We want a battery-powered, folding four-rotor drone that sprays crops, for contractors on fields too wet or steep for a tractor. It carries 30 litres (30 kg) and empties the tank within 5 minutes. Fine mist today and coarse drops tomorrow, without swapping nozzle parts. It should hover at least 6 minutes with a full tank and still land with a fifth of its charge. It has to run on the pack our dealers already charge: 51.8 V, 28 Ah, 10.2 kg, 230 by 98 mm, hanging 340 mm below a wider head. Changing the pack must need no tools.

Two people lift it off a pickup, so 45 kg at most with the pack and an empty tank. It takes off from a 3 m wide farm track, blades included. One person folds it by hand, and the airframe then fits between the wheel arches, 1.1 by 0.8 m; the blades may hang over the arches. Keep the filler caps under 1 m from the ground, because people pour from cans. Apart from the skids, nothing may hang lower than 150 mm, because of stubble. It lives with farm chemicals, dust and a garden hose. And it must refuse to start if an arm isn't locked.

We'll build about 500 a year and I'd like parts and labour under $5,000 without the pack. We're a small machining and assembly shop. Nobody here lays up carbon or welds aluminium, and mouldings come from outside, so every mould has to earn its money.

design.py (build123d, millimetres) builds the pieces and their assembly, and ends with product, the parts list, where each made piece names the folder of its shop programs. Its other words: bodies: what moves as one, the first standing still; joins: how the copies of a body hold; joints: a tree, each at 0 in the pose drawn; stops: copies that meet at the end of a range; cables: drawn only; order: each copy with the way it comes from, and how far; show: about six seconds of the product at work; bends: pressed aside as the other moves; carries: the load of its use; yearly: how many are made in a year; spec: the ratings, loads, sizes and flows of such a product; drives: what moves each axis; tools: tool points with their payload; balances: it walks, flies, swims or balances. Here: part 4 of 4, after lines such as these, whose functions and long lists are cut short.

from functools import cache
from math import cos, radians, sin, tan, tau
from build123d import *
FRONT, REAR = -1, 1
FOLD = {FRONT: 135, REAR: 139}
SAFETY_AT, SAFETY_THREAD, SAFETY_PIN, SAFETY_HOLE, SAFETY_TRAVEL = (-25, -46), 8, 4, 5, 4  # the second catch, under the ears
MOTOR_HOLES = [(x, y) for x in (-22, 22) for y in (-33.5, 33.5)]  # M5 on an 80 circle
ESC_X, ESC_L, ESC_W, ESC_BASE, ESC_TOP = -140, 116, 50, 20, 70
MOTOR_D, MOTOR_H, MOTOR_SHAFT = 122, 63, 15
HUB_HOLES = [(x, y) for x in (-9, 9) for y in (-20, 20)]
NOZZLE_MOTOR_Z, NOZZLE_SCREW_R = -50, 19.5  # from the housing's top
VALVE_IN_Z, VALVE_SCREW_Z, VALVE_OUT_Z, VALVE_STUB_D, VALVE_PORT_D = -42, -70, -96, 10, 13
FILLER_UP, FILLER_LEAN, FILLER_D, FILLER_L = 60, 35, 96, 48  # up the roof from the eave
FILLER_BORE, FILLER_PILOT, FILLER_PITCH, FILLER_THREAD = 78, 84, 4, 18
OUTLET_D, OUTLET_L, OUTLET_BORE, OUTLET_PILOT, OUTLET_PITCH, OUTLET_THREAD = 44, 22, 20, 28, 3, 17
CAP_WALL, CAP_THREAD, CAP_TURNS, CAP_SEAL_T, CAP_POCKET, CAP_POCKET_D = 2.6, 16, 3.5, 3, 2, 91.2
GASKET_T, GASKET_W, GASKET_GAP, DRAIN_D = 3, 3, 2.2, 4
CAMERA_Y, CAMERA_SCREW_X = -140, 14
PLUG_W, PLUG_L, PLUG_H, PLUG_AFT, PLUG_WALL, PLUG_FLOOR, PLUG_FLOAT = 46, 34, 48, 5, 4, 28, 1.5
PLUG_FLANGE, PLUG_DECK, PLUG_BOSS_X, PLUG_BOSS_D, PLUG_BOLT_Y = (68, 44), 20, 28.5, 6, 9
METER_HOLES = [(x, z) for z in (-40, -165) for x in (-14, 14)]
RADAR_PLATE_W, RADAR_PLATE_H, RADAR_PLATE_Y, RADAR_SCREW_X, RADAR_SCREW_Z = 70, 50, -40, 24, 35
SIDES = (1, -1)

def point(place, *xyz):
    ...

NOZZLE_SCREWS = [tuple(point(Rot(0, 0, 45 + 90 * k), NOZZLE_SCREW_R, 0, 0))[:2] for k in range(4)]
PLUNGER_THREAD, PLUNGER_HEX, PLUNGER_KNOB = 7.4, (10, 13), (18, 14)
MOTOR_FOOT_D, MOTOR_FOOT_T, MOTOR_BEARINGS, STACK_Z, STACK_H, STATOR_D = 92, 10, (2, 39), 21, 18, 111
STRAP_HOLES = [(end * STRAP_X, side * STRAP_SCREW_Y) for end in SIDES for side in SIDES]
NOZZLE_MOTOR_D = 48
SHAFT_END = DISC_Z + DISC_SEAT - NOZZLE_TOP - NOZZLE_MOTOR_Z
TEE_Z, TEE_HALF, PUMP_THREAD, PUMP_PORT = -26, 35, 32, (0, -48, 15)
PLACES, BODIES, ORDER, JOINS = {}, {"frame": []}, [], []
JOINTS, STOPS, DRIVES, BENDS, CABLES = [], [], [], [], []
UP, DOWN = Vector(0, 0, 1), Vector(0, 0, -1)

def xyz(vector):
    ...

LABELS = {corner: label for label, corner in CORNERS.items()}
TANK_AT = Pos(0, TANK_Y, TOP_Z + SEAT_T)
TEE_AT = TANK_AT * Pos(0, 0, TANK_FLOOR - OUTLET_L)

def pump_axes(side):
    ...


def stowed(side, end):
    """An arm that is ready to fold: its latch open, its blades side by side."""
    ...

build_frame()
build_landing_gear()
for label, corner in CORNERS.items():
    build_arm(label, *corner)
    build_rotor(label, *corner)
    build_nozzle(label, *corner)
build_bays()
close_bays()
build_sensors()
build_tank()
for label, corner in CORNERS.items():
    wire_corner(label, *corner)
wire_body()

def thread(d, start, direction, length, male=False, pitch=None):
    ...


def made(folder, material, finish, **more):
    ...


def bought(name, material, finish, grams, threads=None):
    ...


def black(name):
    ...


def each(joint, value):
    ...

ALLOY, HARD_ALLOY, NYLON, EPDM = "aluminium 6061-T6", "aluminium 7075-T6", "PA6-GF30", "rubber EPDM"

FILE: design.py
ANODISED, DARK, RUBBER, GREY = "black anodised", "#2e2e30 plastic", "black rubber", "#a6afb9 plastic"
MOTOR = "brushless outrunner motor 11118, 85 KV, 14S, 6 kW peak, with two sealed 6002 bearings"
NOZZLE_MOTOR = "sealed brushless nozzle motor 48 x 38 with driver, 60 V 250 W, 15000 rpm"
SOCKET = "sealed two-pole battery socket with floating blades, 60 V 300 A, 600 A peak"
PLUNGER = "stainless index plunger M8, pin 4, travel 4, no rest position"
PUMP = "impeller pump with brushless motor and sealed swivel union, 60 V 90 W, 4 l/min"
TANK_HEAD = 0.06  # bar; the tank is vented
SPRAYING = {**each("rotor", lambda side, end: side * end * 1800), **each("disc", 3600), "left pump": 3600, "right pump": 3600}
STOWING = {joint: SPRAYING.get(joint, 0) + angle for corner in LABELS for joint, angle in stowed(*corner).items()}

product = {
    "name": "Four-rotor crop sprayer, 30 litres",
    "yearly": 500,
    "pieces": {
        "Side beam": made("side_beam", ALLOY, ANODISED),
        "Cross member": made("cross_member", ALLOY, ANODISED),
        "Middle member": made("middle_member", ALLOY, ANODISED),
        "Front left root": made("front_left_root", ALLOY, ANODISED),
        "Front right root": made("front_right_root", ALLOY, ANODISED),
        "Rear left root": made("rear_left_root", ALLOY, ANODISED),
        "Rear right root": made("rear_right_root", ALLOY, ANODISED),
        "Front left sleeve": made("front_left_sleeve", ALLOY, ANODISED),
        "Front right sleeve": made("front_right_sleeve", ALLOY, ANODISED),
        "Rear left sleeve": made("rear_left_sleeve", ALLOY, ANODISED),
        "Rear right sleeve": made("rear_right_sleeve", ALLOY, ANODISED),
        "Catch pin": made("catch_pin", "stainless steel 316", "stainless steel"),
        "Catch roller": made("catch_roller", "stainless steel 420", "stainless steel"),
        "Latch lever": made("latch_lever", HARD_ALLOY, ANODISED),
        "Upper clip": made("upper_clip", NYLON, DARK),
        "Lower clip": made("lower_clip", NYLON, DARK),
        "Clip liner": made("clip_liner", EPDM, RUBBER),
        "Motor pod": made("motor_pod", ALLOY, ANODISED),
        "End cap": made("end_cap", EPDM, RUBBER),
        "Controller strap": made("controller_strap", "aluminium 5052-H32", ANODISED),
        "Propeller hub": made("hub", HARD_ALLOY, ANODISED),
        "Hub plate": made("hub_plate", HARD_ALLOY, ANODISED),
        "Pivot sleeve": made("pivot_sleeve", "stainless steel 303", "stainless steel"),
        "Anticlockwise blade": made("anticlockwise_blade", NYLON, "#3a3a3c plastic"),
        "Clockwise blade": made("clockwise_blade", NYLON, "#3a3a3c plastic"),
        "Nozzle flange": made("nozzle_flange", ALLOY, ANODISED),
        "Stalk coupling": made("stalk_coupling", EPDM, RUBBER),
        "Nozzle stalk": made("nozzle_stalk", ALLOY, ANODISED),
        "Nozzle housing": made("nozzle_housing", NYLON, DARK),
        "Spray disc": made("spray_disc", "acetal (POM)", DARK),
        "Disc cover": made("disc_cover", "acetal (POM)", DARK),
        "Skid": made("skid", ALLOY, "#2e2e30 paint"),
        "Leg socket": made("leg_socket", ALLOY, ANODISED),
        "Foot sleeve": made("foot_sleeve", EPDM, RUBBER),
        "Brace": made("brace", ALLOY, ANODISED),
        "Left clamp half": made("left_clamp_half", NYLON, DARK),
        "Right clamp half": made("right_clamp_half", NYLON, DARK),
        "Tank": made("tank", "HDPE", "white plastic"),
        "Outlet neck": made("outlet_neck", "HDPE", "white plastic", threads=[thread(OUTLET_D, (0, 0, 0), DOWN, OUTLET_THREAD, True, OUTLET_PITCH)]),
        "Filler neck": made("filler_neck", "HDPE", "white plastic", threads=[thread(FILLER_D, (0, 0, 0), DOWN, FILLER_THREAD, True, FILLER_PITCH)]),
        "Filler cap": made("filler_cap", "PP", DARK, threads=[thread(FILLER_D, (0, 0, -CAP_THREAD), UP, 2 * FILLER_PITCH, pitch=FILLER_PITCH)]),
        "Cap seal": made("cap_seal", EPDM, RUBBER),
        "Tank seat": made("tank_seat", EPDM, RUBBER),
        "Tank keeper": made("tank_keeper", "aluminium 5052-H32", ANODISED),
        "Hood": made("hood", "ASA", GREY),
        "Rear cover": made("rear_cover", "ASA", GREY),
        "Hood gasket": made("hood_gasket", "foam", RUBBER),
        "Rear gasket": made("rear_gasket", "foam", RUBBER),
        "Socket gasket": made("socket_gasket", "foam", RUBBER),
        "Front loom seal": made("front_loom_seal", EPDM, RUBBER),
        "Rear loom seal": made("rear_loom_seal", EPDM, RUBBER),
        "Nose tray": made("nose_tray", NYLON, DARK),
        "Rear tray": made("rear_tray", "PA6-GF30 V0", DARK),
        "Distribution board": made("distribution_board", "FR4", "green plastic"),
        "Hub board": made("hub_board", "FR4", "green plastic"),
        "Bus bar": made("bus_bar", "copper", "tin"),
        "Battery guide": made("battery_guide", NYLON, DARK),
        "Meter bracket": made("meter_bracket", "aluminium 5052-H32", ANODISED),
        "Radar bracket": made("radar_bracket", "aluminium 5052-H32", ANODISED),
        "Front arm tube": bought("carbon fibre tube 50 x 46 x 669", "carbon fibre", DARK, 310),
        "Rear arm tube": bought("carbon fibre tube 50 x 46 x 641", "carbon fibre", DARK, 297),
        "Motor base": bought(MOTOR, "aluminium", ANODISED, 230, [thread(5, (x, y, 0), UP, MOTOR_FOOT_T) for x, y in MOTOR_HOLES]),
        "Motor stator": bought(MOTOR, "copper on silicon steel", "copper", 570),
        "Motor bearing": bought(MOTOR, "bearing steel", "steel", 30),
        "Motor bell": bought(MOTOR, "aluminium and steel", ANODISED, 210, [thread(5, (x, y, MOTOR_H), DOWN, 10) for x, y in HUB_HOLES]),
        "Motor magnet ring": bought(MOTOR, "steel", "#58585a paint", 295),
        "Motor controller": bought("potted vector speed controller 14S, 80 A, 150 A peak, fused auxiliary output", "aluminium", ANODISED, 380,
                                   [thread(3, (x, y, ESC_BASE), UP, 9) for x, y in STRAP_HOLES]),
        "Nozzle motor": bought(NOZZLE_MOTOR, "aluminium", ANODISED, 160, [
            thread(3, (-NOZZLE_MOTOR_D / 2, 0, VALVE_SCREW_Z - NOZZLE_MOTOR_Z), (1, 0, 0), 8), *[thread(3, (x, y, 0), DOWN, 7) for x, y in NOZZLE_SCREWS]]),
        "Nozzle motor rotor": bought(NOZZLE_MOTOR, "stainless steel", "stainless steel", 45, [thread(3, (0, 0, SHAFT_END), UP, 8)]),
        "Check valve": bought("diaphragm check valve with push-in port for 8 mm hose, 0.3 bar", "acetal", DARK, 22),
        "Pump": bought(PUMP, "PP", DARK, 300, [thread(PUMP_THREAD, (0, 0, 0), DOWN, 12, True, 2)]),
        "Pump impeller": bought(PUMP, "PPS", "white plastic", 80),
        "Outlet tee": bought("tank outlet tee with filter and union nut", "PP", DARK, 95, [
            thread(OUTLET_D, (0, 0, 0), UP, 16, pitch=OUTLET_PITCH), *[thread(PUMP_THREAD, (side * TEE_HALF, 0, TEE_Z), (-side, 0, 0), 14, pitch=2) for side in SIDES]]),
        "Outlet ring": {"bought": "ORING 25x2.5"},
        "Flow meter": bought("two-channel ultrasonic flow meter 12 V", "PP", DARK, 190, [thread(4, (x, 0, 0), (0, -1, 0), 8) for x, _ in METER_HOLES[:2]]),
        "Hose splitter": bought("push-in branch fitting, stem 9, two 8 mm hoses", "acetal", DARK, 12),
        "Filler strainer": bought("filler basket strainer 74 x 70", "stainless steel 316", "stainless steel", 35),
        "Level probe": bought("capacitive level probe 540 mm with breather and safety valve, 12 V", "PP", "white plastic", 60),
        "Pump driver": bought("two-channel pump driver 60 V 10 A", "aluminium", ANODISED, 220, [thread(4, (x, 0, 0), (0, -1, 0), 8) for x, _ in METER_HOLES[:2]]),
        "Battery": bought("smart lithium battery 14S 51.8 V 28 Ah with switch, fuse, protection and thermistor", "PC", "#d6d6d4 plastic", 10200),
        "Battery socket": bought(SOCKET, "PA6-GF30 V0", DARK, 70, [
            *[thread(4, (0, end * PLUG_BOLT_Y - PLUG_AFT, 0), UP, 8) for end in SIDES],
            *[thread(3, (side * PLUG_BOSS_X, 0, PLUG_DECK + GASKET_GAP), DOWN, 7) for side in SIDES]]),
        "Socket contact": bought(SOCKET, "copper", "copper", 28),
        "Socket cushion": bought(SOCKET, "silicone", RUBBER, 19),
        "Key post": bought("polyamide spacer pillar 15 x 60, M5", "PA6", DARK, 11, [thread(5, (0, 0, 0), UP, 15)]),
        "Cable lug": bought("crimped tubular cable lug M5, tinned, 10 to 16 mm2", "copper", "tin", 2),
        "Well plug": bought("flush rubber plug for a 30 mm hole", EPDM, RUBBER, 2),
        "Hose grommet": bought("oval push-in grommet 46 x 20", EPDM, RUBBER, 2),
        "Flight controller": bought("flight controller with inertial sensors, 12 V 6 W", "aluminium", "grey anodised", 180),
        "Power module": bought("twin power module 60 V to 12 V, separate outputs of 2 A and 5 A", "aluminium", ANODISED, 70),
        "Radio receiver": bought("radio and video link 2.4 GHz, 12 V 3 W", "aluminium", ANODISED, 50),
        "Rod antenna": bought("rod antenna 2.4 GHz, M6 stud", "TPU", DARK, 14, [thread(6, (0, 0, 0), UP, 8, True)]),
        "Satellite antenna": bought("RTK helix antenna with receiver, 5 V", "PC", DARK, 20),
        "Camera": bought("pilot camera with two lamps, 12 V 8 W", "aluminium", DARK, 85, [thread(3, (side * CAMERA_SCREW_X, 0, 0), DOWN, 8) for side in SIDES]),
        "Obstacle radar": bought("obstacle radar 24 GHz, 12 V 2 W", "PC", DARK, 150, [thread(4, (side * RADAR_SCREW_X, 0, 0), (0, -1, 0), 8) for side in SIDES]),
        "Terrain radar": bought("terrain radar 24 GHz, 12 V 2 W", "PC", DARK, 110, [thread(4, (side * RADAR_SCREW_X, 0, 0), DOWN, 12) for side in SIDES]),
        "Lock sensor": bought("potted Hall switch 6 x 10, 5 V, on within 2.5 mm of its magnet", "PBT", DARK, 1),
        "Lock magnet": {"bought": "MAGNET 6x3"},
        "Hinge bush": bought("flanged plain bush 10 x 12 x 10, flange 18, plastic", "filled pa6 with solid lubricant", "dark grey plastic", 0.7),
        "Hinge pin": bought("shoulder screw 10 x 50, M8, ISO 7379, A4-80", "stainless steel 316", "stainless steel", 45, [thread(8, (0, 0, -1.6), DOWN, 11.4, True)]),
        "Hinge shim": bought("shim ring DIN 988 10 x 16 x 1.5", "stainless steel 304", "stainless steel", 1.4),
        "Latch pin": bought("shoulder screw 8 x 30, M6, ISO 7379, A4-80", "stainless steel 316", "stainless steel", 19, [thread(6, (0, 0, -1.6), DOWN, 9.4, True)]),
        "Lever bush": bought("plain bush 8 x 10 x 14, plastic", "filled pa6 with solid lubricant", "dark grey plastic", 0.6),
        "Roller bush": bought("plain bush 10 x 12 x 14, plastic", "filled pa6 with solid lubricant", "dark grey plastic", 0.7),
        "Safety catch": bought(PLUNGER, "stainless steel 303", "stainless steel", 9, [thread(SAFETY_THREAD, (0, 0, 0), DOWN, PLUNGER_THREAD, True)]),
        "Safety pin": bought(PLUNGER, "stainless steel pin with a pa6 knob", DARK, 6),
        "Washer M6": black("ISO7089 M6"),
        "Washer M5": black("ISO7089 M5"),
        "Guide spacer": bought("spacer 5.3 x 8 x 3", "stainless steel 303", "stainless steel", 0.7),
        "Coupling clamp": bought("stepless ear clamp 28.6 x 7", "stainless steel 304", "black stainless steel", 4),
        "Drop liner": bought("nylon tube 16 x 13 x 60", "PA6", DARK, 4),
        "Tube grommet": bought("edge grommet for a 24 mm hole", EPDM, RUBBER, 0.4),
        "Probe grommet": bought("barbed tank grommet for a 12 mm hole and a 10 mm tube", EPDM, "white rubber", 1),
        "Blade washer": bought("ptfe washer 14 x 30 x 1", "PTFE", DARK, 1.3),
        "Blade pad": bought("silicone washer 14 x 24 x 1.5, 40 Shore A", "silicone", RUBBER, 0.5),
        "Pivot washer": bought("large washer ISO7093 M8, 24 x 2", "stainless steel", "black stainless steel", 6),
        "Washer M8": black("ISO7089 M8"),
        "Pod set screw": black("ISO4026 M5x20"),
        "Antenna nut": black("ISO4035 M6"),
        "Locknut M4": black("ISO10511 M4"),
        "Locknut M5": black("ISO7040 M5"),
        "Locknut M6": black("ISO7040 M6"),
        "Locknut M8": black("ISO7040 M8"),
        "Frame screw": black("ISO7380 M5x12"),
        "Guide screw": black("ISO7380 M5x16"),
        "Lug screw": black("ISO7380 M5x8"),
        "Leg bolt": black("ISO7380 M5x40"),
        "Tube bolt": black("ISO7380 M5x6"),
        "Socket bolt": black("ISO4762 M4x60"),
        "Pivot bolt": black("ISO7380 M8x40"),
        "Socket screw": black("ISO4762 M8x20"),
        "Pod screw": black("ISO4762 M5x25"),
        "Motor screw": black("ISO4762 M5x16"),
        "Hub screw": black("ISO4762 M5x20"),
        "Valve screw": black("ISO7380 M3x30"),
        "Screw M3x8": black("ISO7380 M3x8"),
        "Screw M4x8": black("ISO7380 M4x8"),
        "Screw M4x10": black("ISO7380 M4x10"),
        "Screw M4x12": black("ISO7380 M4x12"),
        "Screw M4x30": black("ISO7380 M4x30"),
        "Tapping screw": black("TAPPING 2.9x9.5"),
        "Bar screw": black("TAPPING 2.9x16"),
        "Clamp screw": black("TAPPING 3.5x13"),
    },
    "bodies": BODIES,
    "joins": JOINS,
    "joints": JOINTS,
    "stops": STOPS,
    "bends": BENDS,
    "drives": DRIVES,
    "tools": [{"on": "Tank-1", "at": xyz(point(TANK_AT, 0, 0, -100)), "payload_kg": 30}],
    "balances": True,
    # Rails: 51.8 V from the battery (its own button, fuse and protection; 200 A hovering with a full tank, 480 A for seconds) by three 6 AWG leads
    #   a pole to the distribution board's two bus bars; from these 50 A (120 A for seconds) by a bolted lug and an 8 AWG lead a pole to each
    #   motor controller. The board's own copper carries only a 3 A fuse to the power module and a 5 A fuse to the pump driver.
    #   12 V 0.8 A from the power module's first output to the flight controller alone, which feeds the radio.
    #   12 V 1.5 A from its second output to the hub board, with a fuse each for the camera, the pump driver's sensors and the 5 V converter.
    #   5 V 0.3 A from that 1 A switching converter, with a fuse for each satellite receiver.
    # Rotor motors: three phase leads from their controllers. Nozzle motors: a fused lead from their arm's controller, 4 A. Pumps: leads from the pump driver.
    # Signals: each controller has its own throttle, data and lock line to the flight controller, and feeds its arm's lock sensor; an open latch blocks
    #   arming. The rear ones and the satellite receivers' serial lines pass the distribution board and the trunks in the beams. Only the pump driver
    #   is on CAN; flow meter, level probe and radars end on it. There is no stop button: the radio, on its own lead, disarms the motors.
    # The camera's video goes straight to the radio. An arm's leads unplug under its controller, and its hose at valve and splitter.
    # Hoses and shock cords are listed here too; leads are drawn without their plugs, lug barrels, sleeves and ties
    "cables": CABLES,
    "order": ORDER,
    "show": [{"move": SPRAYING, "seconds": 3.5, "steady": True},
             {"move": each("safety", SAFETY_TRAVEL), "seconds": 0.2},
             {"move": STOWING, "seconds": 0.8},
             *[{"move": {f"{LABELS[side, end]} fold": FOLD[end] for side in SIDES}, "seconds": 1.1} for end in (REAR, FRONT)]],
    "carries": [{"on": ["Tank-1"], "newtons": 300}],
    "spec": {"grams": 40000, "volts": 51.8, "watts": 10400,  # 29.8 kg and the battery
             "loads": [{"on": f"Motor pod-{n}", "newtons": 335, "way": [0, 0, 1]} for n in (1, 3)] + [{"in": "Tank-1", "bar": TANK_HEAD}],
             "flows": [{"of": "water", "bar": TANK_HEAD, "bore": 6, "in": xyz(point(TEE_AT, 0, 0, OUTLET_L - 2)),
                        "out": xyz(point(pump_axes(side) * Pos(PUMP_PORT), 0, 2, 0))} for side in SIDES]},
}
